To: design
Subject: kick-off, wooden remote-control racer

Schools and science-kit shops ask us for a wooden remote-control racer car that children of nine and over build themselves, with its works in plain sight. We plan 20,000 kits a year.

What it must do
- Drive forward and backward from a hand-held remote, and stop when the signal is lost. Steering is welcome only if the price bears it.
- Reach 1 m/s on a hard floor with fresh cells, and obey from at least 3 m, in the 27 MHz toy band and within its emission limits.
- Run on 3 V from two AA cells in each unit, bought by the customer (IEC LR6, up to 14.5 x 50.5 mm). The car draws no more than 1 W, even when held still.
- Clear 5 mm under the car, for thin rugs.
- Last 20 hours of driving in dry rooms, and survive skirting boards at full speed.

Limits
- Car: 185 x 95 x 75 mm, antenna aside.
- Remote: 70 x 50 x 40 mm, antenna aside.
- Both together: 120 g without cells.

Building it
- The child has a small screwdriver, pliers and a file. There is no glue to apply and no soldering.
- No part that the child fits needs a push above 70 N.
- No wire end may be able to stab.

Money and means
- Factory cost: 7 euros a kit, packed.
- We are a plywood toy workshop. We can pay for a few small moulds, but they must open straight, without slides.
- Bench labour is limited to ten minutes a kit.

**Design reasoning**

**1. What the car has to push**

I expect a car of 85 g plus 46 g of cells, so 131 g or 1.3 N. With rolling drag at 5%, it needs 0.065 N at the tread. Steering would add a second actuator, a second motor bridge, pivots and more buttons. At 7 euros I leave it out: one motor, two commands.

**2. One slow motor and one pair of gears**

- A flat-sided 130 motor would be easy to hold, but such motors often turn at 9,000 rpm or more on 3 V. The speed I want would need about 13:1, so 130 teeth on a 10-tooth pinion. At module 0.5 that gear is 65 mm across, larger than any wheel that suits this car.
- I take a round 300 can, 24.4 x 12.3 mm, at 3,500 rpm. It lies across the car, so plain spur gears serve.
- Cells, fuse and bridge add 1.1 ohm to the motor's 8.6. Alone they would allow a stall current of 3 / 9.7 = 0.31 A, and a stall torque of 2.13 mN m instead of 2.4. The bridge's current limiter takes up to 0.3 V as well, which leaves 2.7 / 9.7 = 0.28 A and 1.92 mN m.
- Direct drive on a 39 mm tyre would give 1.92 / 19.5 = 0.10 N, less than twice the drag. A 5:1 stage at 90% gives 1.92 x 5 x 0.9 / 19.5 = 0.44 N, about all that the rear tyres can pass.
- A 7:1 gear of 70 teeth would hang 1.6 mm off the floor. The 50-tooth gear clears 19.5 - 12.9 = 6.6 mm.

**3. Flat plates that plug together**

A milled block hides the works and takes machine time. I choose ten plates of 2 mm plywood: deck, four side plates, three pieces round the motor, spoiler and remote plate. Plates of 3 mm would add about 12 g of the 20 g in hand.

Tabs are 0.1 mm longer than their slots, with tapered corners. Plywood varies, so a trial cut resets the fit for each batch. A laser allows that; a punch does not.

The deck carries sideways tabs, and the side plates push onto them. The rear plates can therefore go on over the axle's ends after the gear is in place. The spoiler ties their tops together.

**4. The deck sets the gear mesh**

Screwing the motor to a bracket would make the child responsible for the gear centres. Instead the can drops onto the edges of a 13.1 x 12.5 mm window in the deck. An error of 0.1 mm in the window's length moves the can only 0.03 mm in height. A second window, in a frame above, presses it down. Foam 1 mm thick, squeezed into a 0.65 mm gap, keeps the can from turning.

Cut errors and axle play can shift the 15 mm centres by 0.2 mm. The teeth are thinned by 0.20 mm in total. Closing by 0.2 mm uses 2 x 0.2 x tan 20° = 0.15 mm, so 0.05 mm of play is left. Whether that covers the moulded gears' runout and the nylon's swelling is to be tested.

**5. Axles that run in the wood**

Ball bearings or bushes would cost money and fitting time. With the whole laden car on one axle, each hole sees 0.65 N on 2 x 2 mm, or 0.16 MPa, at 0.07 m/s. On a sudden reversal, at the limiter's 0.3 A, the gear adds 2.1 mN m / 2.5 mm = 0.8 N for a moment, mostly on the left rear hole, which then sees about 0.3 MPa. That is little, so I choose plain 2.2 mm holes. Their wear over 20 hours, which also closes the gear mesh, is to be tested.

A loose 8 mm sleeve between each side plate and its wheel leaves 0.5 mm of end float a side. Without the sleeves, the gear would rub on its slot in the deck, which is 1.75 mm away on each side.

The wheels push onto plain 2 mm ends. A guide bore sets each wheel straight, then a land only 1.7 mm long grips the axle. That needs about 40 N, which holds 40 N x 1 mm = 40 mN m when new, against at most 9.3 mN m for the whole axle at stall. The loosest fit, after creep, is to be tested. If the land could be as small as 1.90 mm, the tightest fit would have 0.113 mm of squeeze against 0.06, and take about 75 N. So the smallest land allowed is 1.92 mm, for 40 x 0.093 / 0.06 = 62 N; that leaves the rim's moulder less tolerance. The pinion takes about 60 N at nominal size, too near the child's limit for a tight fit, and the gear grips a knurl, so we fit both.

**6. Where the weight goes**

Cells above the motor would reach 63 mm before any spoiler is added. I put them ahead, over the front axle, with the receiver between. The price is that the driven wheels carry only about 40% of the weight.

The nose stands 27 mm ahead of the front tyres, so plywood meets the skirting board first.

**7. Radio and remote**

A one-transistor super-regenerative receiver is much cheaper than a superhet, and should be enough for one room. A decoder works a four-transistor bridge rated at 1.4 A, behind a 0.5 A resettable fuse. Losing the signal opens the bridge.

The fuse alone would let the car draw 3.2 x 0.33 = 1.06 W when held still on brand-new cells of 1.6 V, and about 0.6 A or 1.9 W for a moment when reversed at full speed. So the bridge's supply has a current limiter on the receiver board. It passes at most 0.3 A, and takes at most 0.3 V until it limits, to spare the car's speed.

In the remote, board and cells side by side would take 88 x 32 or 61 x 58 mm, too much either way. I stack them: buttons and board on the plate's face, cells behind. The remote's whip has a wound loading coil. Both whips end in loops.

**What each piece asks of its process**

- Plates: laser-cut. The spoiler's five 1 mm pinholes are drilled in a jig.
- Rim (PP), pinion (nylon), axle gear (acetal) and tyre (TPE): four moulds that open straight; the tyre's inner groove strips off the cavity by stretching. Nylon resists splitting on the shaft; acetal keeps its size in damp air.
- Axles: plated steel wire, 80 and 75 mm long. Only the rear one is knurled, and only under the gear.
- Antennas: bent stainless spring wire, 0.8 mm on the car and 0.6 mm on the remote.
- Boards: FR4, assembled and soldered here.
- Pads: die-cut foam tape, so no glue is applied.

**Bought**

Motor, two cell holders (the car's has a knife switch), nylon sleeves, tuning coils, push buttons, M2 screws with lock nuts, solder tags, splices with caps, and a releasable cable tie. The nuts are there because a thread would strip in 2 mm plywood.

**Leads**

We solder leads to both boards, the car's holder and the antenna tags. The child twists the free ends through the remaining tags or into splices, and pinches the splices shut. The car's leads loop over the deck; only the antenna lead goes down, through a window in the left lug. No lead crosses a moving joint.

**Order of building**

1. Plug both motor plates into the deck, the rear one with its pad, and slide in the motor with its pinion.
2. Pass the antenna's tag, on its lead, down through the left lug's window, and screw it on with the antenna. Stick on the receiver, press on the motor frame, then stick on the cell holder.
3. Hold the geared axle up from below and push on the four side plates.
4. Add the front axle, sleeves and wheels.
5. Join the leads and press on the spoiler.
6. Build the remote and close its tie.

For service, the car's cells lift out from above. The remote's tie must be opened first.

**Check against the brief**

- Forward, reverse and stop on lost signal: provided; to be tested. No steering.
- Speed, 1 m/s: to be measured. Without the current limiter, drag would take 0.28 of 2.13 mN m, leaving about 3,040 rpm, or 1.2 m/s, with fresh cells. The limiter's 0.3 V leaves 3,040 - 3,500 x 0.3 / 3 = 2,690 rpm, or 1.1 m/s.
- Range of 3 m and emission limits: to be tested.
- 3 V from two AA cells in each unit: met. Two 1.5 V cells in series make 3 V, and each holder, 54 x 30 mm inside, takes two of 50.5 x 14.5 mm with 3.5 mm left for contact and spring.
- 1 W: met on paper, held still or reversed, with 3% to spare; the limiter's current is to be measured on finished boards. The limiter's 0.3 A and the receiver's 0.002 A make at most 3.2 x 0.302 = 0.97 W on brand-new cells.
- 5 mm clearance: met, 6.6 mm under the gear.
- 20 hours, and skirting boards: to be tested. A worn axle hole means a new side plate.
- Car size: met, 165 x 85 x 65 mm against 185 x 95 x 75 mm.
- Remote size: met, about 62 x 41 x 36 mm over leads and tie, where 70 x 50 x 40 mm is allowed.
- 120 g: met on an estimate of 100 g.
- Tools, no glue to apply, no soldering: met. The pads are self-adhesive, the child's lead ends are twisted or pinched, and the two screws need only screwdriver and pliers.
- 70 N push: met by the wheels on an estimate of 62 N for the tightest, to be measured; to be tested for plywood tabs and for tyres going onto their rims.
- No stabbing wire ends: both whips end in loops; to be tested.
- Straight-opening moulds: met. Rim, pinion and gear have no undercut, and the tyre's strips off.
- Ten minutes of labour: not timed.
- 7 euros: not costed. No steering, bare axle holes, one sheet thickness, four equal wheels and the simple receiver serve it.

design.py (build123d, millimetres) builds the pieces and their assembly, and ends with product, the parts list, where each made piece names the folder of its shop programs. Its other words: bodies: what moves as one, the first standing still; joins: how the copies of a body hold; joints: a tree, each at 0 in the pose drawn; holds_by: the pair that keeps a setting, or hand, or load; loose: taken away before the rest moves; flexible: thin and springy; couples: gears, screws, belts and cables; rolls: how it runs on the floor; cables: drawn only; order: each copy with the way it comes from, and how far; show: about six seconds of the product at work; along: threaded on before the wire is fixed; beside: lies by the product; in_place: wound, tied or threaded where it sits; yearly: how many are made in a year; spec: the ratings, loads, sizes and flows of such a product; drives: what moves each axis; tolerances: datums, sizes and fits that matter, by piece. Part 1 of 2:

FILE: design.py
"""Plywood radio-controlled racer with its two-button remote.

x points forward, y to the car's left; the origin lies on the floor under the rear axle.
"""
import math

from build123d import *


# Plywood: every plate is 2 thick, and its tabs are pressed into slots
PLY = 2
GRIP = 0.1  # a slot is this much shorter than its tab, and as wide as the sheet; a trial cut sets both for each batch
TAB_TAPER = (0.4, 0.7)  # off each corner of a tab, across and along; across the sheet the kerf's wider mouth leads it in
SLIDE = 0.2  # play where plates only pass each other
TAB = 10  # side plates and spoiler
MOTOR_TAB = 8

# Running gear
WHEELBASE = 75
TYRE_R, TYRE_W = 19.5, 16
AXLE_Z = TYRE_R
AXLE_D, AXLE_HOLE, AXLE_CHAMFER = 2, 2.2, 0.3
AXLE_LIMITS = [-0.013, 0.013]  # the drawn wire, as plated
REAR_AXLE_L = 80
# A loose sleeve lies between each side plate and the boss of its wheel, which stops on the axle's end; that sets the float
COLLAR_D, COLLAR_BORE, COLLAR_L, COLLAR_EDGE, END_FLOAT = 4, 2.2, 8, 0.2, 0.5

# Pressed bores for a 2 mm shaft: a lead-in, a guide in which the shaft slides, then a tight land (diameter, length).
# After creep each must hold more than the torque that skids the tyres; the rim's loosest fit is to be tested.
LEAD_IN, GUIDE_BORE = 0.3, 2.05
# Limits on the lands that grip a plain shaft; they are checked with pin gauges
RIM_LAND_LIMITS, PINION_LAND_LIMITS = [-0.02, 0.025], [-0.04, 0.025]
RIM_LAND = (1.94, 1.7)  # the buyer pushes a wheel on with 40 N, or 62 N at the tightest
# The gear is supplied fitted, pressed to a depth stop on the axle's only knurl, which no other piece passes; that is drawn smooth
GEAR_LAND = (1.99, 4)
PINION_LAND = (1.95, 3)  # the maker presses the damp-conditioned pinion home, with 60 N, and supplies it on the motor

# Chassis: the left half, from the nose back
DECK_Z = AXLE_Z + 2.5
DECK_TOP = DECK_Z + PLY
FRONT_Y, REAR_Y = 18.5, 21  # inner faces of the side plates
FRONT_AXLE_L = REAR_AXLE_L - 2 * (REAR_Y - FRONT_Y)  # all four wheels stand equally far from their plates
FRONT_WELL = (WHEELBASE - 20.5, WHEELBASE + 20.5)
REAR_WELL = (-23, 24.5)
NOSE = [(122.3, 0), (113.5, 17), (115.5, 23), (107, 32), (FRONT_WELL[1], 32)]
NOSE_R = 4
NOSE_WINDOW = [(115, 0), (107.5, 14.5), (109, 19), (102, 22), (102, 0)]
LUG = [(FRONT_WELL[0], 22.5), (37.5, 35.5), (REAR_WELL[1], 35.5)]
LUG_WINDOW = [(33.5, 23.2), (43, 23.2), (33.5, 29.5)]
TAIL = [(REAR_WELL[0], 40.5), (-32, 40.5), (-43.5, 33.5), (-43.5, 0)]
TAIL_WINDOW = [(-38, 18), (-31, 19), (-31, 34), (-38, 29.5)]
GEAR_SLOT, HUB_NOTCH = (28, 5.5), (6, 6)

# Side plates, about their axle holes
SEAT = DECK_TOP - AXLE_Z  # the ends of a side plate lie on the deck
SKIRT, SKIRT_CORNER = 4.5, 3.5  # below the axle
FRONT_CREST = [(26, SEAT), (26, 11), (3, 20), (0, 16.5), (-11.5, 21), (-25.5, 20), (-25.5, SEAT)]
FRONT_WINDOW = [(-14.5, 16), (-14.5, 8), (9, 8)]
RAMP, RAMP_H = 22, 26.2  # slope of the rear plates' top edge, and its height over the axle
REAR_PLATE_ENDS = (-30.5, 34.5)
REAR_WINDOWS = ([(-8, 19.7), (-8, 8.5), (18.5, 8.5), (18.5, 9.5)],
                [(-20.5, 8.5), (-11.5, 8.5), (-11.5, 21.1), (-25, 26.5), (-25, 18), (-20.5, 15.5)])

# Spoiler: the left half, across and up the slope from its front edge
SPOILER_X, SPOILER_TAB_AT = -2, 13.5
SPOILER = [(0, 0), (30.7, 0), (42.5, 16), (42.5, 43.5), (36, 43.5), (29.5, 31), (0, 43.5)]
SPOILER_WINDOWS = ([(0, 4), (16, 12), (16, 17.8), (0, 9.5)],
                   [(0, 30.7), (16, 22.3), (16, 28), (0, 36.7)],
                   [(31, 10), (38.3, 20), (38.3, 32), (31, 22)])
PINHOLE, PINHOLE_PITCH, PINHOLE_ROWS = 1, 4.5, ((23, 3), (14, 2))  # rows: place, count

# Spur stage, 5 to 1, 20 degree involute
MODULE, PRESSURE_ANGLE = 0.5, 20
PINION_TEETH, GEAR_TEETH = 10, 50
SHIFT, DEDENDUM, TOOTH_ROOT_R = 0.25, 1.5, 0.15  # the pinion is shifted out, the gear in
# Cuts and the axle's play move the centres by 0.2 either way: the teeth still run free when close, and overlap 1.1 times when wide
CENTRES = MODULE * (PINION_TEETH + GEAR_TEETH) / 2
PINION_THINNING, GEAR_THINNING = 0.04, 0.16
PINION_W, PINION_SEAT, GEAR_W = 7, 4.5, 2  # the pinion's bore is blind, and the shaft stops on its floor
GEAR_WEB, GEAR_RIM_R, GEAR_HUB_D, GEAR_HUB_L = 1.2, 10.4, 4.4, 6

# Motor: a round 300 can, whose top stands through the window of the frame
MOTOR_D, MOTOR_L = 24.4, 12.3
MOTOR_WALL, MOTOR_CAP_SUNK = 0.5, 0.2  # the end cap lies inside the can
MOTOR_SHAFT_L, MOTOR_BOSS_D, MOTOR_BOSS_H = 8, 6, 1.2
MOTOR_TAG_R, MOTOR_TAG_L, MOTOR_SCREW_R = 8.05, 2.5, 8.5
MOTOR_X, MOTOR_Y = 2.5, -2.3
MOTOR_Z = AXLE_Z + math.sqrt(CENTRES**2 - MOTOR_X**2)
MOTOR_FACE = MOTOR_Y + MOTOR_L / 2
PINION_Y = MOTOR_FACE + MOTOR_SHAFT_L - PINION_SEAT
MESH_Y = PINION_Y + 3
GEAR_Y = MESH_Y - GEAR_W / 2

# Motor cradle: the can drops onto the edges of a window in the deck, which set the mesh, and the frame's window presses it down on them
CRADLE_Y, CRADLE_W, CRADLE_H = -5, 20, 18
# Foam that is adhesive on one side sticks to the rear plate; the can slides down past it, squeezes it and is kept from turning
MOTOR_PAD, MOTOR_PAD_GAP = (10, 10, 1), 0.65
CRADLE_X = (-(MOTOR_D + PLY) / 2 - MOTOR_PAD_GAP, (MOTOR_D + PLY) / 2)  # from the motor's axis to the middle of each plate
FRAME_L, FRAME_W, FRAME_Y = 35, 19, -3
FRAME_Z = DECK_TOP + CRADLE_H

# Rim and tyre; the outer face lies on z = 0
RIM_R, RIM_W, RIM_WALL, RIM_FACE = 13.5, 4, 1.2, 1.5
RIM_BOSS_D = 4.6
RIM_BOSS_L = REAR_AXLE_L / 2 + RIM_FACE - (REAR_Y + PLY + END_FLOAT + COLLAR_L)
# A flange snaps into a groove of the tyre: its ramp leads it in, and its square face keeps the tyre from sliding inboard
FLANGE_R, FLANGE_T, FLANGE_LAND = 14.5, 1.4, 0.5
FLANGE_Z = FLANGE_T - RIM_W
SPOKES, SPOKE_W, SPOKE_WINDOW_R, SPOKE_PHASE = 6, 2.7, (5.3, 11), 45
DIMPLE_D, DIMPLE_R, DIMPLE_DEPTH = 1.3, 3.8, 0.7
HEXAGON_AF, HEXAGON_DEPTH = (3.2, 4.2), 0.4
DRAFT, INSIDE_R = 0.6, 0.5
TYRE_STRETCH = 0.3  # the tyre is stretched over the rim and its flange
TYRE_BORE_R, TYRE_SEAT_R = RIM_R - TYRE_STRETCH, FLANGE_R - TYRE_STRETCH
TYRE_OUTSIDE = [(TYRE_BORE_R, -0.4), (14.2, -0.4), (14.4, 0), (15.2, 0), (15.6, -0.5), (18.7, -0.6), (TYRE_R, -1.5)]
TYRE_WEB, TYRE_WEB_HOLE_R = 1.4, 3  # the rim stops on this web, which shows black between its spokes
TYRE_INSIDE = [(17.6, -TYRE_W), (17.4, -9.8), (15.9, -6.1), (15.2, -RIM_W - TYRE_WEB)]
TYRE_SHOULDER_R = 1.2
LUGS, GROOVE_W = 20, 2.8
GROOVE = [(15.8, 0), (15.8, -1.6), (16.6, -2.4), (17.2, -4.2), (18.8, -8.8), (TYRE_R + 1, -9), (TYRE_R + 1, 0)]

# Cell holders. Each bay takes an AA cell (IEC LR6, 14.5 x 50.5); the cells are not supplied
HOLDER_L, HOLDER_W, HOLDER_H = 58, 32, 15
HOLDER_X = 74
HOLDER_FLOOR, HOLDER_SIDE, HOLDER_END = 1, 1, 2
HOLDER_SIDE_H, HOLDER_GRIP_H, HOLDER_GRIP_L, HOLDER_GRIP_X = 8, 10.5, 13, 12.5
CELL_D, CELL_PITCH = 14.5, 15
CELL_Z = HOLDER_FLOOR + CELL_D / 2
HOLDER_INSIDE = HOLDER_L / 2 - HOLDER_END
SPRING_WIRE, SPRING_R, SPRING_L, SPRING_TURNS = 0.6, (4.2, 2.2), 7, 4  # free; a cell presses it to 2.5
RIVET_D, HOLDER_TAG_L = 1.8, 4
HOLDER_TAG_Z = CELL_Z - RIVET_D * 0.8
# The car's leads leave from the two rivets of the plain end, a cell's pitch apart and sunk, so that a pin laid across touches neither
RIVET_POCKET_D, RIVET_POCKET, EYELET_D, EYELET_H = 4.4, 1, 2.2, 0.6
KNIFE_AT, KNIFE_L, KNIFE_W, KNIFE_T, KNIFE_OPEN = (-6, 13.6), 21, 1.4, 0.5, 37
KNIFE_SWING = 90  # from shut to upright
KNIFE_X = HOLDER_INSIDE - 0.3 - KNIFE_T

# Double-sided foam tape: length, width, thickness; the holders are ABS, to which it sticks
HOLDER_PAD, HOLDER_PAD_X = (16, 24, 1), 13
RECEIVER_PAD = (5, 6, 2.4)
TRANSMITTER_PAD = (5, 23, 2.4)
PAD_R = 0.5

# Boards; their circuits lie underneath, between the pads
BOARD_T, LEAD_HOLE, BOARD_HOLE = 1.2, 0.8, 2
COIL_BASE, COIL_BASE_H, COIL_D, COIL_H, COIL_PINS, SLUG_D = 6.5, 2.6, 4.4, 8, 4.5, 2.4
COIL_FOOT, COIL_NOTCH, COIL_NOTCH_PITCH = (1.5, 0.6), (0.7, 1), 2.4  # the base stands on two feet, and is notched for the winding's ends
RECEIVER, RECEIVER_AT = (24, 19), (31.5, 6.5)
RECEIVER_COIL, RECEIVER_HOLE = (5.5, 1), (6.5, -6.5)
RECEIVER_LEADS = {"yellow": (-10.2, -7.3), "green": (-10.2, 3), "black": (-1.2, 7.7), "red": (6.5, 7.7), "antenna": (10.2, 7.7)}
RECEIVER_PADS_AT = ((4.5, -9), (2.7, 9))
TRANSMITTER, TRANSMITTER_R, TRANSMITTER_AT = (30, 29), 7, (-2, 16)
TRANSMITTER_COIL, TRANSMITTER_HOLES = (8.5, 8), ((-2.5, 11.5), (11, -11.5))
TRANSMITTER_LEADS = {"red": (-2.4, 2.5), "black": (10.8, -2), "antenna": (-8.8, 9.8)}
TRANSMITTER_PADS_AT = ((-12.5, -2.5), (15, -2.5))
BUTTONS_AT = ((-10.3, -0.3), (3.2, -0.3))
SWITCH_W, SWITCH_BODY_H, SWITCH_H, SWITCH_SPAN, SWITCH_LEGS = 6, 3.5, 5, 9, 4.5  # 6 x 6 tactile switch
BUTTON_D, BUTTON_TRAVEL = 3.5, 0.25

# Antennas: a pan-head screw ISO 7045 M2 clamps each eye onto a solder tag
SCREW_D, SCREW_L, SCREW_HEAD, SCREW_HOLE = 2, 6, (4, 1.6), 2.2
NUT_AF, NUT_H, NUT_RING_D, NUT_RING_H = 4, 1.6, 3.8, 0.6
TAG_T, TAG_RING, TAG_W, TAG_EYE_AT = 0.3, 4.2, 2.2, 7.9
TIP_LOOP = 2 * [("BEND", 145, 2)]  # each whip ends in a loop, so that it can't stab
CAR_WIRE, CAR_EYE_R, CAR_EYE_ANGLE, CAR_BEND_R = 0.8, 1.6, 240, 2
CAR_EYE_PITCH = 0.3  # the eye is wound out of flat, as its own spring washer, and drawn clamped
# A tail runs from the eye along the deck and hooks into a hole, so that the whip can't swing round the screw
CAR_TAIL, HOOK_HOLE = 6, 1.6
HOOK_H = TAG_T + CAR_WIRE / 2 + PLY
TAIL_BEND_AT = Vector(2 * CAR_EYE_R, 0).rotate(Axis.Z, CAR_EYE_ANGLE - 180)
HOOK_AT = TAIL_BEND_AT + Vector(CAR_TAIL + CAR_EYE_R, CAR_EYE_R)
CAR_ANTENNA_AT, CAR_ANTENNA_TURN = (40.5, -6.5), 18
CAR_ANTENNA_LEG, CAR_ANTENNA_H = 22.3, 140
REMOTE_WIRE, REMOTE_EYE_R, REMOTE_EYE_ANGLE, REMOTE_BEND_R = 0.6, 1.5, 280, 1.2
REMOTE_NECK, REMOTE_WHIP = 5, 85
LOAD_COIL_R, LOAD_COIL_PITCH, LOAD_COIL_TURNS = 1.8, 1, 15.5
LOAD_COIL_LEAD = math.degrees(math.atan(LOAD_COIL_PITCH / (2 * math.pi * LOAD_COIL_R)))
# Each wire has a start, a heading and a side that it first bends to; its eye lies round the origin, and its leg leaves along +y
CAR_ANTENNA_START = (HOOK_AT - Vector(0, 0, HOOK_H), Vector(0, 0, 1), Vector(-1, 0, 0))
REMOTE_ANTENNA_START = tuple(Vector(v).rotate(Axis.Z, REMOTE_EYE_ANGLE - 180) for v in ((REMOTE_EYE_R, 0), (0, -1), (-1, 0)))
CAR_EYE_BEND = ("BEND", CAR_EYE_ANGLE / 2, CAR_EYE_R)
CAR_ANTENNA_MOVES = [("FEED", HOOK_H - CAR_EYE_R), ("BEND", 90, CAR_EYE_R), ("FEED", CAR_TAIL), ("TURN", 90),
                     ("BEND", CAR_EYE_ANGLE - 90, CAR_EYE_R), ("TURN", 180), CAR_EYE_BEND, CAR_EYE_BEND,
                     ("FEED", CAR_ANTENNA_LEG), ("TURN", 90), ("BEND", 90, CAR_BEND_R), ("FEED", CAR_ANTENNA_H), ("TURN", 180), *TIP_LOOP]
REMOTE_ANTENNA_MOVES = [*2 * [("BEND", REMOTE_EYE_ANGLE / 2, REMOTE_EYE_R)], ("FEED", REMOTE_NECK), ("TURN", -90),
                        ("BEND", 90 - LOAD_COIL_LEAD, REMOTE_BEND_R), ("TURN", 90),
                        ("BEND", 360 * LOAD_COIL_TURNS, LOAD_COIL_R, LOAD_COIL_PITCH), ("TURN", 90),
                        ("BEND", 90 - LOAD_COIL_LEAD, REMOTE_BEND_R), ("FEED", REMOTE_WHIP), ("TURN", 90), *TIP_LOOP]

# Remote: x along the plate, y up from its lower edge, z out of its face
REMOTE_PLATE, REMOTE_PLATE_R = (54, HOLDER_W), 2.5
EAR_R, EAR_Y, REMOTE_SCREW_Y = 9.5, 29, 34.2
TIE_X, TIE_W, TIE_T, TIE_HEAD = -7.6, 2.5, 1, (5, 4.7, 3.6)
TIE_BOW = (2.2, 7)  # it bows over the leads on the board, and over the cells behind
REMOTE_AT, REMOTE_TURN = (122, 78.5), -6

# Leads of 0.1 mm2, and the splices that join them: mouth and direction
LEAD_D, SPLICE_D, SPLICE_L, SPLICE_DEPTH = 1.2, 2.8, 4.5, 1.5
CAP_WALL, CAP_GRIP, CAP_SKIRT = 0.4, 0.08, 0.8  # a clear cap insulates each splice
SPLICES_AT = {"red": ((24.5, -12.5, 41.5), (-0.45, -0.8, -0.4)),
              "black": ((18, 10, 36), (-0.9, -0.3, -0.3)),
              "motor": ((-14, -18, 38.5), (-0.9, 0, -0.4))}

ON_BASE = (Align.CENTER, Align.CENTER, Align.MIN)
UNDER_TOP = (Align.CENTER, Align.CENTER, Align.MAX)


def outline(points):
    """A polygon through the points, where they lie and in either sense."""
    area = sum(a[0] * b[1] - b[0] * a[1] for a, b in zip(points, points[1:] + points[:1]))
    return Face(Wire.make_polygon(points if area > 0 else points[::-1]))


def ramp(x):
    """The point of the rear plate's top edge at x."""
    return x, RAMP_H - x * math.tan(math.radians(RAMP))


def can_window(distance, grip=0):
    """Length and width of a window whose edges bear on the motor's can, that far from its axis."""
    return 2 * math.sqrt((MOTOR_D / 2) ** 2 - distance**2) - grip, MOTOR_L + SLIDE


def tab(width):
    """A tab with tapered corners, which stands toward +y on an edge along x."""
    half = [(width / 2, -PLY), (width / 2, PLY - TAB_TAPER[1]), (width / 2 - TAB_TAPER[0], PLY)]
    return outline(half + [(-x, y) for x, y in half[::-1]])


def skirt(rear, front):
    """The part of a side plate that hangs in the wheel well and carries the axle."""
    rear, front, knee = rear + SLIDE, front - SLIDE, SKIRT_CORNER - SKIRT
    return [(rear, SEAT), (rear, knee), (rear + SKIRT_CORNER, -SKIRT), (front - SKIRT_CORNER, -SKIRT), (front, knee), (front, SEAT)]


def make_chassis():
    half = [*NOSE, (FRONT_WELL[1], FRONT_Y), (FRONT_WELL[0], FRONT_Y), *LUG, (REAR_WELL[1], REAR_Y), (REAR_WELL[0], REAR_Y), *TAIL]
    with BuildPart() as chassis:
        with BuildSketch() as deck:
            add(outline(half))
            with Locations((0, REAR_Y), (WHEELBASE, FRONT_Y)):  # a tab over each axle
                add(tab(TAB))
            for window in (NOSE_WINDOW, LUG_WINDOW, TAIL_WINDOW):
                add(outline(window), mode=Mode.SUBTRACT)
            mirror(about=Plane.XZ)
            fillet(deck.vertices().sort_by(Axis.X)[-1], NOSE_R)
            with Locations((MOTOR_X, MOTOR_Y)):  # the can's seat
                Rectangle(*can_window(MOTOR_Z - DECK_TOP), mode=Mode.SUBTRACT)
            with Locations(*[(MOTOR_X + x, CRADLE_Y) for x in CRADLE_X]):
                Rectangle(PLY, MOTOR_TAB - GRIP, mode=Mode.SUBTRACT)
            with Locations((0, MESH_Y)):
                Rectangle(*GEAR_SLOT, mode=Mode.SUBTRACT)
                Rectangle(*HUB_NOTCH, align=(Align.CENTER, Align.MIN), mode=Mode.SUBTRACT)
            with Locations(Location(CAR_ANTENNA_AT, CAR_ANTENNA_TURN)):
                Circle(SCREW_HOLE / 2, mode=Mode.SUBTRACT)
                with Locations((HOOK_AT.X, -HOOK_AT.Y)):
                    Circle(HOOK_HOLE / 2, mode=Mode.SUBTRACT)
        extrude(amount=PLY)
    return chassis.part


def make_front_plate():
    with BuildPart() as plate:
        with BuildSketch():
            add(outline(FRONT_CREST + skirt(FRONT_WELL[0] - WHEELBASE, FRONT_WELL[1] - WHEELBASE)))
            add(outline(FRONT_WINDOW), mode=Mode.SUBTRACT)
            with Locations((0, SEAT - PLY / 2)):
                Rectangle(TAB - GRIP, PLY, mode=Mode.SUBTRACT)
            Circle(AXLE_HOLE / 2, mode=Mode.SUBTRACT)
        extrude(amount=PLY)
    return plate.part


def make_rear_plate():
    rear, front = REAR_PLATE_ENDS
    with BuildPart() as plate:
        with BuildSketch():
            add(outline([(front, SEAT), ramp(front), ramp(rear), (rear, SEAT)] + skirt(*REAR_WELL)))
            with Locations(Location(ramp(SPOILER_X), -RAMP) * Pos(-SPOILER_TAB_AT, 0)):
                add(tab(TAB))
            for window in REAR_WINDOWS:
                add(outline(window), mode=Mode.SUBTRACT)
            with Locations((0, SEAT - PLY / 2)):
                Rectangle(TAB - GRIP, PLY, mode=Mode.SUBTRACT)
            Circle(AXLE_HOLE / 2, mode=Mode.SUBTRACT)
        extrude(amount=PLY)
    return plate.part


def make_spoiler():
    with BuildPart() as spoiler:
        with BuildSketch():
            add(outline(SPOILER))
            for window in SPOILER_WINDOWS:
                add(outline(window), mode=Mode.SUBTRACT)
            with Locations((REAR_Y + PLY / 2, SPOILER_TAB_AT)):
                Rectangle(PLY, TAB - GRIP, mode=Mode.SUBTRACT)
            mirror(about=Plane.YZ)
            for place, count in PINHOLE_ROWS:
                with Locations((0, place)), GridLocations(PINHOLE_PITCH, 0, count, 1):
                    Circle(PINHOLE / 2, mode=Mode.SUBTRACT)
        extrude(amount=PLY)
    return spoiler.part


def make_motor_plate():
    with BuildPart() as plate:
        with BuildSketch():
            Rectangle(CRADLE_W, CRADLE_H)
            with Locations((0, CRADLE_H / 2)):
                add(tab(MOTOR_TAB))
            mirror(about=Plane.XZ)
        extrude(amount=PLY)
    return plate.part


def make_motor_frame():
    with BuildPart() as frame:
        with BuildSketch():
            Rectangle(FRAME_L, FRAME_W)
            with Locations((0, MOTOR_Y - FRAME_Y)):
                Rectangle(*can_window(FRAME_Z - MOTOR_Z, GRIP), mode=Mode.SUBTRACT)
            with Locations(*[(x, CRADLE_Y - FRAME_Y) for x in CRADLE_X]):
                Rectangle(PLY, MOTOR_TAB - GRIP, mode=Mode.SUBTRACT)
        extrude(amount=PLY)
    return frame.part


def make_remote_plate():
    with BuildPart() as plate:
        with BuildSketch():
            RectangleRounded(*REMOTE_PLATE, REMOTE_PLATE_R, align=(Align.CENTER, Align.MIN))
            with Locations((0, EAR_Y)):
                Circle(EAR_R)
            with Locations((0, REMOTE_SCREW_Y)):
                Circle(SCREW_HOLE / 2, mode=Mode.SUBTRACT)
        extrude(amount=PLY)
    return plate.part


def make_tyre():
    with BuildPart() as tyre:
        with BuildSketch(Plane.XZ) as section:
            add(outline([*TYRE_OUTSIDE, (TYRE_R, -TYRE_W), *TYRE_INSIDE,
                         (TYRE_WEB_HOLE_R, -RIM_W - TYRE_WEB), (TYRE_WEB_HOLE_R, -RIM_W),
                         (TYRE_SEAT_R, -RIM_W), (TYRE_SEAT_R, FLANGE_Z), (TYRE_BORE_R, FLANGE_Z)]))
            fillet(section.vertices().group_by(Axis.Y)[0].sort_by(Axis.X)[-1], TYRE_SHOULDER_R)
        revolve(axis=Axis.Z)
        with BuildSketch(*[Plane.XZ.rotated((0, 0, k * 360 / LUGS)) for k in range(LUGS)]):  # grooves leave lugs on the outer shoulder
            add(outline(GROOVE))
        extrude(amount=GROOVE_W / 2, both=True, mode=Mode.SUBTRACT)
    return tyre.part


def pressed_bore(length, land):
    """What is cut from a hub that stands on z = 0, where the shaft goes in: lead-in, guide and tight land."""
    guide, tight, step = GUIDE_BORE / 2, land[0] / 2, length - land[1]
    with BuildPart() as bore:
        with BuildSketch(Plane.XZ):
            add(outline([(0, 0), (guide + LEAD_IN, 0), (guide, LEAD_IN), (guide, step - LEAD_IN), (tight, step), (tight, length), (0, length)]))
        revolve(axis=Axis.Z)
    return bore.part


def make_rim():
    lean = math.tan(math.radians(DRAFT))
    inside, boss = RIM_R - RIM_WALL, RIM_BOSS_D / 2
    with BuildPart() as rim:
        with BuildSketch(Plane.XZ) as section:  # face, barrel with its flange, and boss
            add(outline([(0, 0), (RIM_R - LEAD_IN, 0), (RIM_R, -LEAD_IN), (RIM_R, FLANGE_Z), (FLANGE_R, FLANGE_Z),
                         (FLANGE_R, FLANGE_Z - FLANGE_LAND), (TYRE_BORE_R, -RIM_W),
                         (inside + lean * (RIM_W - RIM_FACE), -RIM_W), (inside, -RIM_FACE),
                         (boss, -RIM_FACE), (boss - lean * (RIM_BOSS_L - RIM_FACE), -RIM_BOSS_L), (0, -RIM_BOSS_L)]))
            fillet(section.vertices().filter_by(lambda v: math.isclose(v.Y, -RIM_FACE)), INSIDE_R)
        revolve(axis=Axis.Z)
        with Locations((0, 0, -RIM_BOSS_L)):
            add(pressed_bore(RIM_BOSS_L - RIM_FACE, RIM_LAND), mode=Mode.SUBTRACT)
        with BuildSketch() as windows:
            Circle(SPOKE_WINDOW_R[1])
            Circle(SPOKE_WINDOW_R[0], mode=Mode.SUBTRACT)
            with PolarLocations(RIM_R / 2, SPOKES, 180 / SPOKES):
                Rectangle(RIM_R, SPOKE_W, mode=Mode.SUBTRACT)
            fillet(windows.vertices(), 0.6)
        extrude(amount=-RIM_FACE, mode=Mode.SUBTRACT)
        with PolarLocations(DIMPLE_R, SPOKES):
            Cylinder(DIMPLE_D / 2, DIMPLE_DEPTH, align=UNDER_TOP, mode=Mode.SUBTRACT)
        with BuildSketch():
            RegularPolygon(HEXAGON_AF[1] / 2, 6, major_radius=False, rotation=30)
            RegularPolygon(HEXAGON_AF[0] / 2, 6, major_radius=False, rotation=30, mode=Mode.SUBTRACT)
        extrude(amount=-HEXAGON_DEPTH, mode=Mode.SUBTRACT)
    return rim.part


def axle(length):
    with BuildPart() as rod:
        Cylinder(AXLE_D / 2, length)
        chamfer(rod.edges().filter_by(GeomType.CIRCLE), AXLE_CHAMFER)
    return rod.part


def make_rear_axle():
    return axle(REAR_AXLE_L)


def make_front_axle():
    return axle(FRONT_AXLE_L)


def spur_outline(teeth, shift, thinning):
    """The face of an involute spur gear with one tooth on +x."""
    alpha, pitch = math.radians(PRESSURE_ANGLE), MODULE * teeth / 2
    base, tip, root = pitch * math.cos(alpha), pitch + MODULE * (1 + shift), pitch - MODULE * (DEDENDUM - shift)
    thickness = MODULE * (math.pi / 2 + 2 * shift * math.tan(alpha)) - thinning
    involute = lambda a: math.tan(a) - a
    half = lambda r: thickness / (2 * pitch) + involute(alpha) - involute(math.acos(min(base / r, 1)))
    polar = lambda r, a: (r * math.cos(a), r * math.sin(a))
    foot, step, edges = base if base > root + 2 * TOOTH_ROOT_R else root, 2 * math.pi / teeth, []
    for middle in (k * step for k in range(teeth)):
        for side in (-1, 1):
            flank = [polar(r, middle + side * half(r)) for r in (foot, (foot + tip) / 2, tip)]
            edges.append(Edge.make_three_point_arc(*flank))
            if foot > root:
                edges.append(Edge.make_line(polar(root, middle + side * half(root)), flank[0]))
        edges.append(Edge.make_three_point_arc(*(polar(tip, middle + side * half(tip)) for side in (-1, 0, 1))))
        edges.append(Edge.make_three_point_arc(*(polar(root, middle + a) for a in (half(root), step / 2, step - half(root)))))
    face = Face(Wire(edges))
    return face.fillet_2d(TOOTH_ROOT_R, face.vertices().filter_by(lambda v: math.isclose(math.hypot(v.X, v.Y), root)))


def make_pinion():
    with BuildPart() as pinion:
        with BuildSketch():
            add(spur_outline(PINION_TEETH, SHIFT, PINION_THINNING))
        extrude(amount=PINION_W)
        add(pressed_bore(PINION_SEAT, PINION_LAND), mode=Mode.SUBTRACT)
    return pinion.part


def make_gear():
    with BuildPart() as gear:
        with BuildSketch():
            add(spur_outline(GEAR_TEETH, -SHIFT, GEAR_THINNING))
        extrude(amount=GEAR_W)
        with Locations((0, 0, GEAR_WEB)):
            Cylinder(GEAR_RIM_R, GEAR_W, align=ON_BASE, mode=Mode.SUBTRACT)
        with BuildSketch(Plane.XY.offset(GEAR_WEB)):
            Circle(GEAR_HUB_D / 2)
        extrude(amount=GEAR_HUB_L - GEAR_WEB, taper=DRAFT)
        fillet(gear.edges().filter_by_position(Axis.Z, GEAR_WEB, GEAR_WEB + 0.01).filter_by(GeomType.CIRCLE), INSIDE_R)
        add(pressed_bore(GEAR_HUB_L, GEAR_LAND), mode=Mode.SUBTRACT)
    return gear.part


def wire_path(start, moves):
    """The centre line of a bent wire: straight feeds, turns about the wire, and bends, which wind coils if they have a pitch."""
    at, heading, toward = start
    edges = []
    for word, amount, *sizes in moves:
        if word == "FEED":
            edges.append(Edge.make_line(at, at + heading * amount))
        elif word == "TURN":
            toward = toward.rotate(Axis((0, 0, 0), heading), amount)
        else:
            radius, pitch = (*sizes, 0)[:2]
            axis = Axis(at + toward * radius, heading.cross(toward) * 2 * math.pi * radius + heading * pitch)
            plane = Plane(axis.position, -toward, axis.direction)
            edges.append(plane * Edge.make_helix(pitch, pitch * amount / 360, radius) if pitch else Edge.make_circle(radius, plane, 0, amount))
            heading, toward = (v.rotate(Axis((0, 0, 0), axis.direction), amount) for v in (heading, toward))
        at = edges[-1] @ 1
    return Wire(edges)


def antenna(wire, start, moves):
    at, heading, _ = start
    with BuildPart() as whip:
        with BuildSketch(Plane(at, z_dir=heading)):
            Circle(wire / 2)
        sweep(path=wire_path(start, moves))
    return whip.part


def make_car_antenna():
    return antenna(CAR_WIRE, CAR_ANTENNA_START, CAR_ANTENNA_MOVES)


def make_remote_antenna():
    return antenna(REMOTE_WIRE, REMOTE_ANTENNA_START, REMOTE_ANTENNA_MOVES)


def coil_pins(at):
    return [(at[0] + side * COIL_PINS / 2, at[1]) for side in (-1, 1)]


def make_receiver():
    with BuildPart() as board:
        with BuildSketch():
            Rectangle(*RECEIVER)
            with Locations(*RECEIVER_LEADS.values(), *coil_pins(RECEIVER_COIL)):
                Circle(LEAD_HOLE / 2, mode=Mode.SUBTRACT)
            with Locations(RECEIVER_HOLE):
                Circle(BOARD_HOLE / 2, mode=Mode.SUBTRACT)
        extrude(amount=BOARD_T)
    return board.part


def make_transmitter():
    with BuildPart() as board:
        with BuildSketch() as shape:
            Rectangle(*TRANSMITTER)
            fillet(shape.vertices().group_by(Axis.Y)[-1], TRANSMITTER_R)
            with Locations(*TRANSMITTER_LEADS.values(), *coil_pins(TRANSMITTER_COIL)):
                Circle(LEAD_HOLE / 2, mode=Mode.SUBTRACT)
            with Locations(*TRANSMITTER_HOLES):
                Circle(BOARD_HOLE / 2, mode=Mode.SUBTRACT)
        extrude(amount=BOARD_T)
    return board.part


def tape(length, width, thickness):
    with BuildPart() as pad:
        with BuildSketch():
            RectangleRounded(length, width, PAD_R)
        extrude(amount=thickness)
    return pad.part


def make_holder_pad():
    return tape(*HOLDER_PAD)


def make_motor_pad():
    return tape(*MOTOR_PAD)


def make_receiver_pad():
    return tape(*RECEIVER_PAD)


def make_transmitter_pad():
    return tape(*TRANSMITTER_PAD)


# Bought parts

def make_collar():
    with BuildPart() as collar:
        Cylinder(COLLAR_D / 2, COLLAR_L, align=ON_BASE)
        chamfer(collar.edges().filter_by(GeomType.CIRCLE), COLLAR_EDGE)
        Hole(COLLAR_BORE / 2)
    return collar.part


def make_motor():
    with BuildPart() as motor:
        Cylinder(MOTOR_D / 2, MOTOR_L, align=UNDER_TOP)
        fillet(motor.faces().sort_by(Axis.Z)[-1].edges(), 0.9)
        with Locations((0, 0, MOTOR_CAP_SUNK - MOTOR_L)):
            Cylinder(MOTOR_D / 2 - MOTOR_WALL, MOTOR_CAP_SUNK, align=UNDER_TOP, mode=Mode.SUBTRACT)  # end cap
            Cylinder(MOTOR_BOSS_D / 2, MOTOR_TAG_L / 2, align=UNDER_TOP)  # rear bush
            with GridLocations(2 * MOTOR_TAG_R, 0, 2, 1):
                Box(0.4, MOTOR_D / 10, MOTOR_CAP_SUNK + MOTOR_TAG_L, align=UNDER_TOP)  # terminals
        Cylinder(MOTOR_BOSS_D / 2, MOTOR_BOSS_H, align=ON_BASE)  # front bush
        Hole(AXLE_D / 2 + 0.02, MOTOR_BOSS_H + 1)
        with GridLocations(2 * MOTOR_SCREW_R, 0, 2, 1):
            Hole(1, 3)
    return motor.part


def make_motor_shaft():
    with BuildPart() as shaft:
        with Locations((0, 0, MOTOR_SHAFT_L)):
            Cylinder(AXLE_D / 2, MOTOR_SHAFT_L + MOTOR_BOSS_H + 0.9, align=UNDER_TOP)
        chamfer(shaft.edges().group_by(Axis.Z)[-1], 0.2)
    return shaft.part


def make_holder():
    """The tray of both holders; the tags stand at +x."""
    with BuildPart() as tray:
        Box(HOLDER_L, HOLDER_W, HOLDER_H, align=ON_BASE)
        fillet(tray.edges().filter_by(Axis.X).group_by(Axis.Z)[-1], 3)
        with Locations((0, 0, HOLDER_FLOOR)):
            Box(2 * HOLDER_INSIDE, HOLDER_W - 2 * HOLDER_SIDE, HOLDER_H, align=ON_BASE, mode=Mode.SUBTRACT)
        with Locations((0, 0, HOLDER_SIDE_H)):
            Box(2 * HOLDER_INSIDE, HOLDER_W, HOLDER_H, align=ON_BASE, mode=Mode.SUBTRACT)
        with BuildSketch(Plane.YZ) as saddle:  # two saddles, whose walls reach past the cells' middle
            Rectangle(HOLDER_W, HOLDER_GRIP_H, align=(Align.CENTER, Align.MIN))
            with Locations((0, CELL_Z)):
                with GridLocations(CELL_PITCH, 0, 2, 1):
                    Circle(CELL_D / 2, mode=Mode.SUBTRACT)
                Rectangle(CELL_PITCH, CELL_D / 2 + 1, mode=Mode.SUBTRACT)
        with BuildPart(mode=Mode.PRIVATE) as block:
            extrude(saddle.sketch, HOLDER_GRIP_L / 2, both=True)
        with GridLocations(2 * HOLDER_GRIP_X, 0, 2, 1):
            add(block.part)
        with GridLocations(0, 10, 1, 2):
            Box(3, 6, 2 * HOLDER_FLOOR, mode=Mode.SUBTRACT)  # slots in the floor
        with Locations((-HOLDER_L / 2, 0, HOLDER_H)), GridLocations(0, CELL_PITCH, 1, 2):
            Box(2 * HOLDER_END, 4, 8, mode=Mode.SUBTRACT)  # notches in the plain end
        with Locations(Plane.YZ * Pos(0, CELL_Z)), GridLocations(CELL_PITCH, 0, 2, 1):
            Cylinder(RIVET_D / 2, HOLDER_L, mode=Mode.SUBTRACT)
            with Locations((0, 0, -HOLDER_L / 2)):
                Cylinder(RIVET_POCKET_D / 2, RIVET_POCKET, align=ON_BASE, mode=Mode.SUBTRACT)
    return tray.part


def make_holder_contacts():
    """A spring, a plus contact and two rivets for each cell, and two solder tags; the link between the cells is left out."""
    taper = math.degrees(math.atan((SPRING_R[1] - SPRING_R[0]) / SPRING_L))
    coil = Edge.make_helix(SPRING_L / SPRING_TURNS, SPRING_L, SPRING_R[0], angle=taper)
    with BuildPart() as spring:
        with BuildSketch(Plane(coil @ 0, z_dir=coil % 0)):
            Circle(SPRING_WIRE / 2)
        sweep(path=coil, is_frenet=True)
    with BuildPart() as contacts:
        for end, wall in ((-1, HOLDER_END - RIVET_POCKET), (1, HOLDER_END)):
            with Locations(Plane((end * (HOLDER_INSIDE - SPRING_WIRE / 2), end * CELL_PITCH / 2, CELL_Z), z_dir=(-end, 0, 0))):
                add(spring.part)
            with Locations(Plane((end * HOLDER_INSIDE, -end * CELL_PITCH / 2, CELL_Z), z_dir=(-end, 0, 0))):
                Cylinder(2.5, 1, align=ON_BASE)  # the plus contact
            with Locations(*[Plane((end * HOLDER_INSIDE, side * CELL_PITCH / 2, CELL_Z), z_dir=(end, 0, 0)) for side in (-1, 1)]):
                Cylinder(SPRING_R[0], 0.2, align=UNDER_TOP)
                Cylinder(RIVET_D / 2, wall, align=ON_BASE)
                with Locations((0, 0, wall)):
                    Cylinder(RIVET_D * 0.8, 0.2, align=ON_BASE)
        with BuildSketch(Plane.XY.offset(HOLDER_TAG_Z)):
            with Locations((HOLDER_L / 2, 0)), GridLocations(0, CELL_PITCH, 1, 2):
                Rectangle(HOLDER_TAG_L - 1.3, 2.6, align=(Align.MIN, Align.CENTER))
                with Locations((HOLDER_TAG_L - 1.3, 0)):
                    Circle(1.3)
                    Circle(0.65, mode=Mode.SUBTRACT)
        extrude(amount=TAG_T)
    return contacts.part


def make_switch_contacts():
    """The car holder's contacts: the knife switch links its cells, and the leads leave by an eyelet on each sunk rivet; its links are left out."""
    y, z = KNIFE_AT
    with BuildPart() as contacts:
        add(make_holder_contacts())
        with Locations(Plane((HOLDER_INSIDE, y, z), z_dir=(-1, 0, 0))):  # the knife's rivet
            Cylinder(0.9, HOLDER_INSIDE - KNIFE_X + 0.3, align=ON_BASE)
            with Locations((0, 0, HOLDER_INSIDE - KNIFE_X - KNIFE_T)):
                Cylinder(1, KNIFE_T, align=ON_BASE, mode=Mode.SUBTRACT)
            Cylinder(0.4, HOLDER_INSIDE - KNIFE_X, align=ON_BASE)
        with Locations((HOLDER_INSIDE, y + KNIFE_L - 2.5, z - KNIFE_W / 2)):  # the jaw that it closes into
            with Locations((0, 0, -0.4)):
                Box(HOLDER_INSIDE - KNIFE_X + 0.3, 2, KNIFE_W + 0.4, align=(Align.MAX, Align.CENTER, Align.MIN))
            with Locations((KNIFE_X - HOLDER_INSIDE, 0, 0)):
                Box(KNIFE_T, 2, KNIFE_W, align=(Align.MIN, Align.CENTER, Align.MIN), mode=Mode.SUBTRACT)
        with Locations(*[Plane((RIVET_POCKET - HOLDER_L / 2, side * CELL_PITCH / 2, CELL_Z), z_dir=(-1, 0, 0)) for side in (-1, 1)]):
            Cylinder(EYELET_D / 2, EYELET_H, align=ON_BASE)
    return contacts.part


def make_knife():
    with BuildPart() as knife:
        with BuildSketch():
            with Locations((KNIFE_L / 2, 0)):
                SlotCenterToCenter(KNIFE_L, KNIFE_W)
            Circle(1)
            Circle(0.4, mode=Mode.SUBTRACT)
        extrude(amount=KNIFE_T)
    return knife.part


def make_coil():
    with BuildPart() as coil:
        Box(COIL_BASE, COIL_BASE, COIL_BASE_H, align=ON_BASE)
        fillet(coil.edges().filter_by(Axis.Z), 0.6)
        Cylinder(COIL_D / 2, COIL_H, align=ON_BASE)
        Box(COIL_BASE - 2 * COIL_FOOT[0], COIL_BASE, COIL_FOOT[1], align=ON_BASE, mode=Mode.SUBTRACT)
        with Locations((0, COIL_BASE / 2)), GridLocations(COIL_NOTCH_PITCH, 0, 2, 1):
            Box(COIL_NOTCH[0], 2 * COIL_NOTCH[1], COIL_BASE_H, align=ON_BASE, mode=Mode.SUBTRACT)
        with Locations((0, 0, COIL_H)):
            Hole(SLUG_D / 2, COIL_H - COIL_BASE_H)
        with Locations(*coil_pins((0, 0))):
            Cylinder(0.3, BOARD_T + 0.8, align=UNDER_TOP)
    return coil.part


def make_slug():
    with BuildPart() as slug:
        with Locations((0, 0, COIL_H - 0.4)):
            Cylinder(SLUG_D / 2, COIL_H - COIL_BASE_H - 0.4, align=UNDER_TOP)
            Box(1.6, 0.5, 1.6, mode=Mode.SUBTRACT)  # for the trimming tool
    return slug.part


def make_switch():
    side = SWITCH_W / 2
    with BuildPart() as body:
        Box(SWITCH_W, SWITCH_W, SWITCH_BODY_H - 0.4, align=ON_BASE)
        Box(SWITCH_W - 0.3, SWITCH_W - 0.3, SWITCH_BODY_H, align=ON_BASE)  # steel cover
        with Locations((0, 0, SWITCH_BODY_H)):
            with GridLocations(4.6, 4.6, 2, 2):
                Cylinder(0.4, 0.2, align=ON_BASE)  # pegs
            Hole(BUTTON_D / 2 + 0.1, 1.3)
        with GridLocations(0, SWITCH_LEGS, 1, 2):
            Box(SWITCH_SPAN, 0.7, 0.3, align=ON_BASE)  # gull-wing legs
            Box(2 * side + 1.4, 0.7, 1.3, align=ON_BASE)
    return body.part


def make_button():
    with BuildPart() as button:
        with Locations((0, 0, SWITCH_H)):
            Cylinder(BUTTON_D / 2, SWITCH_H - SWITCH_BODY_H + 0.8, align=UNDER_TOP)
        chamfer(button.faces().sort_by(Axis.Z)[-1].edges(), 0.15)
    return button.part


def make_screw():
    head_d, head_h = SCREW_HEAD
    with BuildPart() as screw:
        Cylinder(head_d / 2, head_h, align=ON_BASE)
        fillet(screw.edges().group_by(Axis.Z)[-1], 0.8)
        Cylinder(SCREW_D / 2, SCREW_L, align=UNDER_TOP)
        chamfer(screw.edges().group_by(Axis.Z)[0], 0.24)
        with BuildSketch(Plane.XY.offset(head_h)):  # cross recess
            Rectangle(2.2, 0.5)
            Rectangle(0.5, 2.2)
        extrude(amount=-1, mode=Mode.SUBTRACT)
    return screw.part


def make_nut():
    with BuildPart() as nut:
        with BuildSketch():
            RegularPolygon(NUT_AF / 2, 6, major_radius=False)
        extrude(amount=NUT_H)
        Cylinder(NUT_RING_D / 2, NUT_H + NUT_RING_H, align=ON_BASE)
        Hole(SCREW_D / 2)
    return nut.part


def make_tag():
    with BuildPart() as tag:
        with BuildSketch():
            with Locations((TAG_EYE_AT / 2, 0)):
                SlotCenterToCenter(TAG_EYE_AT, TAG_W)
            Circle(TAG_RING / 2)
            Circle(SCREW_HOLE / 2, mode=Mode.SUBTRACT)
            with Locations((TAG_EYE_AT, 0)):
                Circle(0.5, mode=Mode.SUBTRACT)
        extrude(amount=TAG_T)
    return tag.part


def make_splice():
    with BuildPart() as splice:
        Cylinder(SPLICE_D / 2, SPLICE_L, align=ON_BASE)
        fillet(splice.edges().group_by(Axis.Z)[-1], 1.2)
        Cylinder(LEAD_D + 0.05, SPLICE_DEPTH, align=ON_BASE, mode=Mode.SUBTRACT)
    return splice.part


def make_cap():
    bore = (SPLICE_D - CAP_GRIP) / 2
    with BuildPart() as cap:
        with Locations((0, 0, -CAP_SKIRT)):
            Cylinder(bore + CAP_WALL, CAP_SKIRT + SPLICE_L + CAP_WALL, align=ON_BASE)
            fillet(cap.edges().group_by(Axis.Z)[-1], 0.8)
            Cylinder(bore, CAP_SKIRT + SPLICE_L, align=ON_BASE, mode=Mode.SUBTRACT)
    return cap.part


def make_tie():
    """Closed round board, plate and holder; x is the remote's z."""
    face, back = TRANSMITTER_PAD[2] + BOARD_T, -PLY - HOLDER_PAD[2] - HOLDER_GRIP_H
    low, high = (TRANSMITTER_AT[1] + side * TRANSMITTER[1] / 2 for side in (-1, 1))
    ear = EAR_Y + math.sqrt(EAR_R**2 - (TIE_X + TIE_W / 2) ** 2)
    with BuildPart() as tie:
        with BuildSketch(mode=Mode.PRIVATE) as bundle:
            with BuildLine():
                Polyline((back, 0), (0, 0), (face, low))
                SagittaArc((face, high), (face, low), TIE_BOW[0])
                Polyline((face, high), (face - 0.5, ear - 1.5), (0, ear), (-PLY, ear))
                SagittaArc((back, HOLDER_W), (-PLY, ear), 1)
                SagittaArc((back, 0), (back, HOLDER_W), TIE_BOW[1])
            make_face()
        with BuildSketch():
            add(bundle.sketch)
            offset(amount=TIE_T)
            add(bundle.sketch, mode=Mode.SUBTRACT)
        extrude(amount=TIE_W / 2, both=True)
        with Locations((back - TIE_BOW[1], HOLDER_W / 2)):  # the ratchet head
            Box(TIE_HEAD[2], TIE_HEAD[0], TIE_HEAD[1], align=(Align.MAX, Align.CENTER, Align.CENTER))
    return tie.part


# Places

def across(x, y, z, side=1, turn=0):
    """A place whose z points to the car's left (1) or right (-1)."""
    return Plane((x, y, z), (1, 0, 0), (0, side, 0)).location * Rot(0, 0, turn)


def upright(x, y):
    """A side plate whose middle stands at y."""
    return across(x, y + PLY / 2, AXLE_Z, -1)


def point(place, *at):
    return [round(v, 2) for v in (place * Pos(*at)).position]


def way(place, *along):
    return [round(v, 4) for v in (place * Pos(*along)).position - place.position]

SIDES = (-1, 1)
AXLES = ((0, REAR_Y, REAR_AXLE_L), (WHEELBASE, FRONT_Y, FRONT_AXLE_L))
WHEELS = [across(x, side * (length / 2 + RIM_FACE), AXLE_Z, side, SPOKE_PHASE) for x, _, length in AXLES for side in SIDES]
COLLARS = [across(x, side * (y + PLY + END_FLOAT), AXLE_Z, side) for x, y, _ in AXLES for side in SIDES]
MESH_ANGLE = math.degrees(math.atan2(MOTOR_Z - AXLE_Z, MOTOR_X))
MOTOR = across(MOTOR_X, MOTOR_FACE, MOTOR_Z)
PINION = across(MOTOR_X, PINION_Y, MOTOR_Z, 1, 180 - MESH_ANGLE)
GEAR = across(0, GEAR_Y, AXLE_Z, 1, 180 / GEAR_TEETH - MESH_ANGLE)
SPOILER_UP = (math.sin(math.radians(RAMP)), 0, math.cos(math.radians(RAMP)))
SPOILER_PLACE = Plane((SPOILER_X, 0, AXLE_Z + ramp(SPOILER_X)[1]), (0, 1, 0), SPOILER_UP).location
CAR_HOLDER = Pos(HOLDER_X, 0, DECK_TOP + HOLDER_PAD[2])
KNIFE = CAR_HOLDER * Plane((KNIFE_X, *KNIFE_AT), (0, 1, 0), (1, 0, 0)).location * Rot(0, 0, KNIFE_OPEN)
RECEIVER_TOP = Pos(*RECEIVER_AT, DECK_TOP + RECEIVER_PAD[2] + BOARD_T)
CAR_TERMINAL = Pos(*CAR_ANTENNA_AT, DECK_Z) * Rot(0, 0, CAR_ANTENNA_TURN) * Rot(180, 0, 0)
CAR_TAG = CAR_TERMINAL * Rot(0, 0, -90)

REMOTE_LEAN = math.degrees(math.atan(TIE_T / (HOLDER_L / 2 - TIE_X - TIE_W / 2)))
REMOTE = Pos(*REMOTE_AT) * Rot(0, 0, REMOTE_TURN) * Pos(HOLDER_L / 2, 0) * Rot(0, REMOTE_LEAN, 0) * Pos(-HOLDER_L / 2, 0) * Rot(90, 0, 0)
REMOTE_BACK = REMOTE * Pos(0, HOLDER_W / 2, -PLY) * Rot(0, 180, 0)
REMOTE_HOLDER = REMOTE_BACK * Pos(0, 0, HOLDER_PAD[2])
TRANSMITTER_SEAT = REMOTE * Pos(*TRANSMITTER_AT)
TRANSMITTER_TOP = TRANSMITTER_SEAT * Pos(0, 0, TRANSMITTER_PAD[2] + BOARD_T)
REMOTE_TERMINAL = REMOTE * Pos(0, REMOTE_SCREW_Y)
REMOTE_TAG = REMOTE_TERMINAL * Rot(0, 0, 185)
BUTTONS = [TRANSMITTER_TOP * Pos(*at) * Rot(0, 0, 90) for at in BUTTONS_AT]
COILS = [RECEIVER_TOP * Pos(*RECEIVER_COIL), TRANSMITTER_TOP * Pos(*TRANSMITTER_COIL)]
SPLICES = {name: Plane(at, Vector(along).cross(Vector(0, 0, 1)).cross(Vector(along)), along).location for name, (at, along) in SPLICES_AT.items()}
FACING, BEHIND = way(REMOTE, 0, 0, 1), way(REMOTE, 0, 0, -1)

if __name__ == "__main__":
    front_plate, rear_plate, motor_plate = make_front_plate(), make_rear_plate(), make_motor_plate()
    tyre, rim, collar = make_tyre(), make_rim(), make_collar()
    holder, holder_pad, receiver_pad, transmitter_pad = make_holder(), make_holder_pad(), make_receiver_pad(), make_transmitter_pad()
    coil, slug, switch, button, screw, tag = make_coil(), make_slug(), make_switch(), make_button(), make_screw(), make_tag()
    splice, cap, nut = make_splice(), make_cap(), make_nut()
    assembly = Compound(children=[
        Pos(0, 0, DECK_Z) * make_chassis(),  # Chassis-1
        *[upright(0, side * (REAR_Y + PLY / 2)) * rear_plate for side in SIDES],  # Rear plate
        *[upright(WHEELBASE, side * (FRONT_Y + PLY / 2)) * front_plate for side in SIDES],  # Front plate
        SPOILER_PLACE * make_spoiler(),  # Spoiler-1
        *[Pos(MOTOR_X + x - PLY / 2, CRADLE_Y, DECK_TOP + CRADLE_H / 2) * Plane.YZ.location * motor_plate for x in CRADLE_X],  # Motor plate
        Pos(MOTOR_X + CRADLE_X[0] + PLY / 2, MOTOR_Y, MOTOR_Z) * Plane.YZ.location * make_motor_pad(),  # Motor pad-1
        Pos(MOTOR_X, FRAME_Y, FRAME_Z) * make_motor_frame(),  # Motor frame-1
        MOTOR * make_motor(),  # Motor-1
        MOTOR * make_motor_shaft(),  # Motor shaft-1
        PINION * make_pinion(),  # Pinion-1
        GEAR * make_gear(),  # Gear-1
        across(0, 0, AXLE_Z) * make_rear_axle(),  # Rear axle-1
        across(WHEELBASE, 0, AXLE_Z) * make_front_axle(),  # Front axle-1
        *[place * collar for place in COLLARS],  # Collar
        *[place * rim for place in WHEELS],  # Rim
        *[place * tyre for place in WHEELS],  # Tyre
        *[place * Pos(side * HOLDER_PAD_X, 0, -HOLDER_PAD[2]) * holder_pad for place in (CAR_HOLDER, REMOTE_HOLDER) for side in SIDES],  # Holder pad
        CAR_HOLDER * holder,  # Car holder-1
        CAR_HOLDER * make_switch_contacts(),  # Car holder contacts-1
        KNIFE * make_knife(),  # Switch knife-1
        *[Pos(*RECEIVER_AT, DECK_TOP) * Pos(*at) * receiver_pad for at in RECEIVER_PADS_AT],  # Receiver pad
        RECEIVER_TOP * Pos(0, 0, -BOARD_T) * make_receiver(),  # Receiver board-1
        *[place * coil for place in COILS],  # Tuning coil
        *[place * slug for place in COILS],  # Tuning slug
        *[place * tag for place in (CAR_TAG, REMOTE_TAG)],  # Solder tag
        CAR_TERMINAL * Pos(0, 0, TAG_T + CAR_WIRE / 2) * make_car_antenna(),  # Car antenna-1
        CAR_TERMINAL * Pos(0, 0, TAG_T + CAR_WIRE) * screw,  # Screw-1
        *[place * splice for place in SPLICES.values()],  # Splice
        *[place * cap for place in SPLICES.values()],  # Splice cap
        REMOTE * Pos(0, 0, -PLY) * make_remote_plate(),  # Remote plate-1
        REMOTE_HOLDER * holder,  # Remote holder-1
        REMOTE_HOLDER * make_holder_contacts(),  # Remote holder contacts-1
        *[TRANSMITTER_SEAT * Pos(*at) * transmitter_pad for at in TRANSMITTER_PADS_AT],  # Transmitter pad
        TRANSMITTER_TOP * Pos(0, 0, -BOARD_T) * make_transmitter(),  # Transmitter board-1
        *[place * switch for place in BUTTONS],  # Tactile switch
        *[place * button for place in BUTTONS],  # Button
        REMOTE_TERMINAL * Pos(0, 0, TAG_T + REMOTE_WIRE / 2) * make_remote_antenna(),  # Remote antenna-1
        REMOTE_TERMINAL * Pos(0, 0, TAG_T + REMOTE_WIRE) * screw,  # Screw-2
        *[place * Pos(0, 0, -PLY) * Rot(180, 0, 0) * nut for place in (CAR_TERMINAL, REMOTE_TERMINAL)],  # Nut
        REMOTE * Pos(TIE_X, 0) * Rot(0, -90, 0) * make_tie(),  # Cable tie-1
    ])


def copies(name, *numbers):
    return [f"{name}-{n}" for n in numbers]


def plywood(folder):
    return {"folder": folder, "material": "plywood", "finish": "plywood"}


def foam(folder):
    return {"folder": folder, "material": "foam", "finish": "white foam"}


def put(names, source, travel):
    return {"put": names if isinstance(names, list) else [names], "from": list(source), "travel": travel}


def lead(colour, start, points, end, place=Location()):
    """A lead from one terminal to another, each a point and a direction, through points in the frame of place."""
    path = [Vector(p) for p in (start[0], *(point(place, *p) for p in points), end[0])]
    ways = [Vector(start[1]), *((b - a).normalized() + (c - b).normalized() for a, b, c in zip(path, path[1:], path[2:])), Vector(end[1])]
    body = "frame" if place == Location() else "remote"
    return {"d": LEAD_D, "finish": f"{colour} pvc",
            "through": [[body, [round(v, 2) for v in p], [round(v, 3) for v in w.normalized()]] for p, w in zip(path, ways)]}


def terminal(place, at, along):
    return point(place, *at), way(place, *along)


def receiver_pad_of(colour, along=(0, 0, 1)):
    return terminal(RECEIVER_TOP, RECEIVER_LEADS[colour], along)


def transmitter_pad_of(colour, along):
    return terminal(TRANSMITTER_TOP, TRANSMITTER_LEADS[colour], along)


def into_splice(name, side):
    return terminal(SPLICES[name], (side * LEAD_D / 2, 0, SPLICE_DEPTH), (0, 0, 1))


def holder_eyelet(side, along):
    return terminal(CAR_HOLDER, (RIVET_POCKET - EYELET_H - HOLDER_L / 2, side * CELL_PITCH / 2, CELL_Z), along)


def holder_tag(side):
    return terminal(REMOTE_HOLDER, (HOLDER_L / 2 + HOLDER_TAG_L - 0.3, side * CELL_PITCH / 2, HOLDER_TAG_Z + TAG_T), (0, 0.6, 1))


def motor_tag(side):
    return terminal(MOTOR, (side * MOTOR_TAG_R, 0, -MOTOR_L - MOTOR_TAG_L), (0, 0, -1))


UP, DOWN, LEFT, RIGHT, AHEAD = (0, 0, 1), (0, 0, -1), (0, 1, 0), (0, -1, 0), (1, 0, 0)
MOTOR_UNIT = "small brushed DC motor 300, 3 V, 3500 rpm"
CAR_HOLDER_UNIT = "battery holder 2 x AA with knife switch and leads, 3 V"
REMOTE_HOLDER_UNIT = "battery holder 2 x AA with solder tags, 3 V"
SWITCH_UNIT = "tactile switch 6 x 6 x 5, surface mount, 1.6 N"
COIL_UNIT = "tuning coil 27 MHz, 13 turns, 1.2 uH, with ferrite slug"  # close-wound in enamelled copper of 0.2
RATIO, MESH_EFFICIENCY = GEAR_TEETH / PINION_TEETH, 0.9
MOTOR_RPM, MOTOR_RATED, MOTOR_STALL = 3500, 0.0005, 0.0024
VOLTS, MOTOR_OHMS, FEED_OHMS = 3, 8.6, 1.1  # the feed: cells 0.35, fuse 0.4 and bridge 0.35
LIMITER_DROP = 0.3  # the most that the bridge's current limiter takes until it limits, at no more than 0.3 A
RUNNING_AMPS, STALL_AMPS = 0.1, (VOLTS - LIMITER_DROP) / (MOTOR_OHMS + FEED_OHMS)
RUNNING_DROP, STALL_DROP = LIMITER_DROP + RUNNING_AMPS * FEED_OHMS, LIMITER_DROP + STALL_AMPS * FEED_OHMS
SHOW_TURN = 400
SHOW_RUN = round(math.radians(SHOW_TURN) * TYRE_R, 1)
REMOTE_COPIES = ["Remote plate-1", "Remote holder-1", "Remote holder contacts-1", "Transmitter board-1", "Remote antenna-1", "Screw-2",
                 "Nut-2", "Solder tag-2", "Tuning coil-2", "Tuning slug-2", "Cable tie-1", *copies("Holder pad", 3, 4),
                 *copies("Transmitter pad", 1, 2), *copies("Tactile switch", 1, 2)]

product = {
    "name": "Plywood radio-controlled racer",
    "yearly": 20000,
    "pieces": {
        "Chassis": plywood("chassis"),
        "Rear plate": plywood("rear_plate"),
        "Front plate": plywood("front_plate"),
        "Spoiler": plywood("spoiler"),
        "Motor plate": plywood("motor_plate"),
        "Motor frame": plywood("motor_frame"),
        "Remote plate": plywood("remote_plate"),
        "Tyre": {"folder": "tyre", "material": "TPE", "finish": "black rubber"},
        "Rim": {"folder": "rim", "material": "PP", "finish": "#dcdce0 plastic"},
        # The thin-walled pinion is nylon, which doesn't split on its shaft; the gear is acetal, which keeps its size in damp air
        "Pinion": {"folder": "pinion", "material": "PA6", "finish": "white plastic"},
        "Gear": {"folder": "gear", "material": "acetal (POM)", "finish": "white plastic"},
        "Rear axle": {"folder": "rear_axle", "material": "steel C45", "finish": "nickel"},
        "Front axle": {"folder": "front_axle", "material": "steel C45", "finish": "nickel"},
        "Car antenna": {"folder": "car_antenna", "material": "stainless spring steel 301", "finish": "stainless steel", "flexible": True},
        "Remote antenna": {"folder": "remote_antenna", "material": "stainless spring steel 301", "finish": "stainless steel", "flexible": True},
        "Receiver board": {"folder": "receiver", "material": "FR4", "finish": "#8a3612 plastic"},
        "Transmitter board": {"folder": "transmitter", "material": "FR4", "finish": "#8a3612 plastic"},
        "Holder pad": foam("holder_pad"),
        "Motor pad": foam("motor_pad"),
        "Receiver pad": foam("receiver_pad"),
        "Transmitter pad": foam("transmitter_pad"),
        "Collar": {"bought": f"round spacer M{AXLE_D} x {COLLAR_L}, bore {COLLAR_BORE}, outside {COLLAR_D}, nylon", "material": "pa6",
                   "finish": "black plastic", "grams": 0.08},
        "Motor": {"bought": MOTOR_UNIT, "material": "steel", "finish": "zinc steel", "grams": 21.6},
        "Motor shaft": {"bought": MOTOR_UNIT, "material": "steel", "finish": "steel", "grams": 0.24},
        "Car holder": {"bought": CAR_HOLDER_UNIT, "material": "ABS", "finish": "black plastic", "grams": 6.5},
        "Car holder contacts": {"bought": CAR_HOLDER_UNIT, "material": "spring steel, nickel plated", "finish": "nickel", "grams": 0.9},
        "Switch knife": {"bought": CAR_HOLDER_UNIT, "material": "brass, nickel plated", "finish": "nickel", "grams": 0.13},
        "Remote holder": {"bought": REMOTE_HOLDER_UNIT, "material": "ABS", "finish": "black plastic", "grams": 6.5},
        "Remote holder contacts": {"bought": REMOTE_HOLDER_UNIT, "material": "spring steel, nickel plated", "finish": "nickel", "grams": 0.8},
        "Tuning coil": {"bought": COIL_UNIT, "material": "pa6", "finish": "#e6d7b0 plastic", "grams": 0.25},
        "Tuning slug": {"bought": COIL_UNIT, "material": "ferrite", "finish": "dark grey plastic", "grams": 0.12},
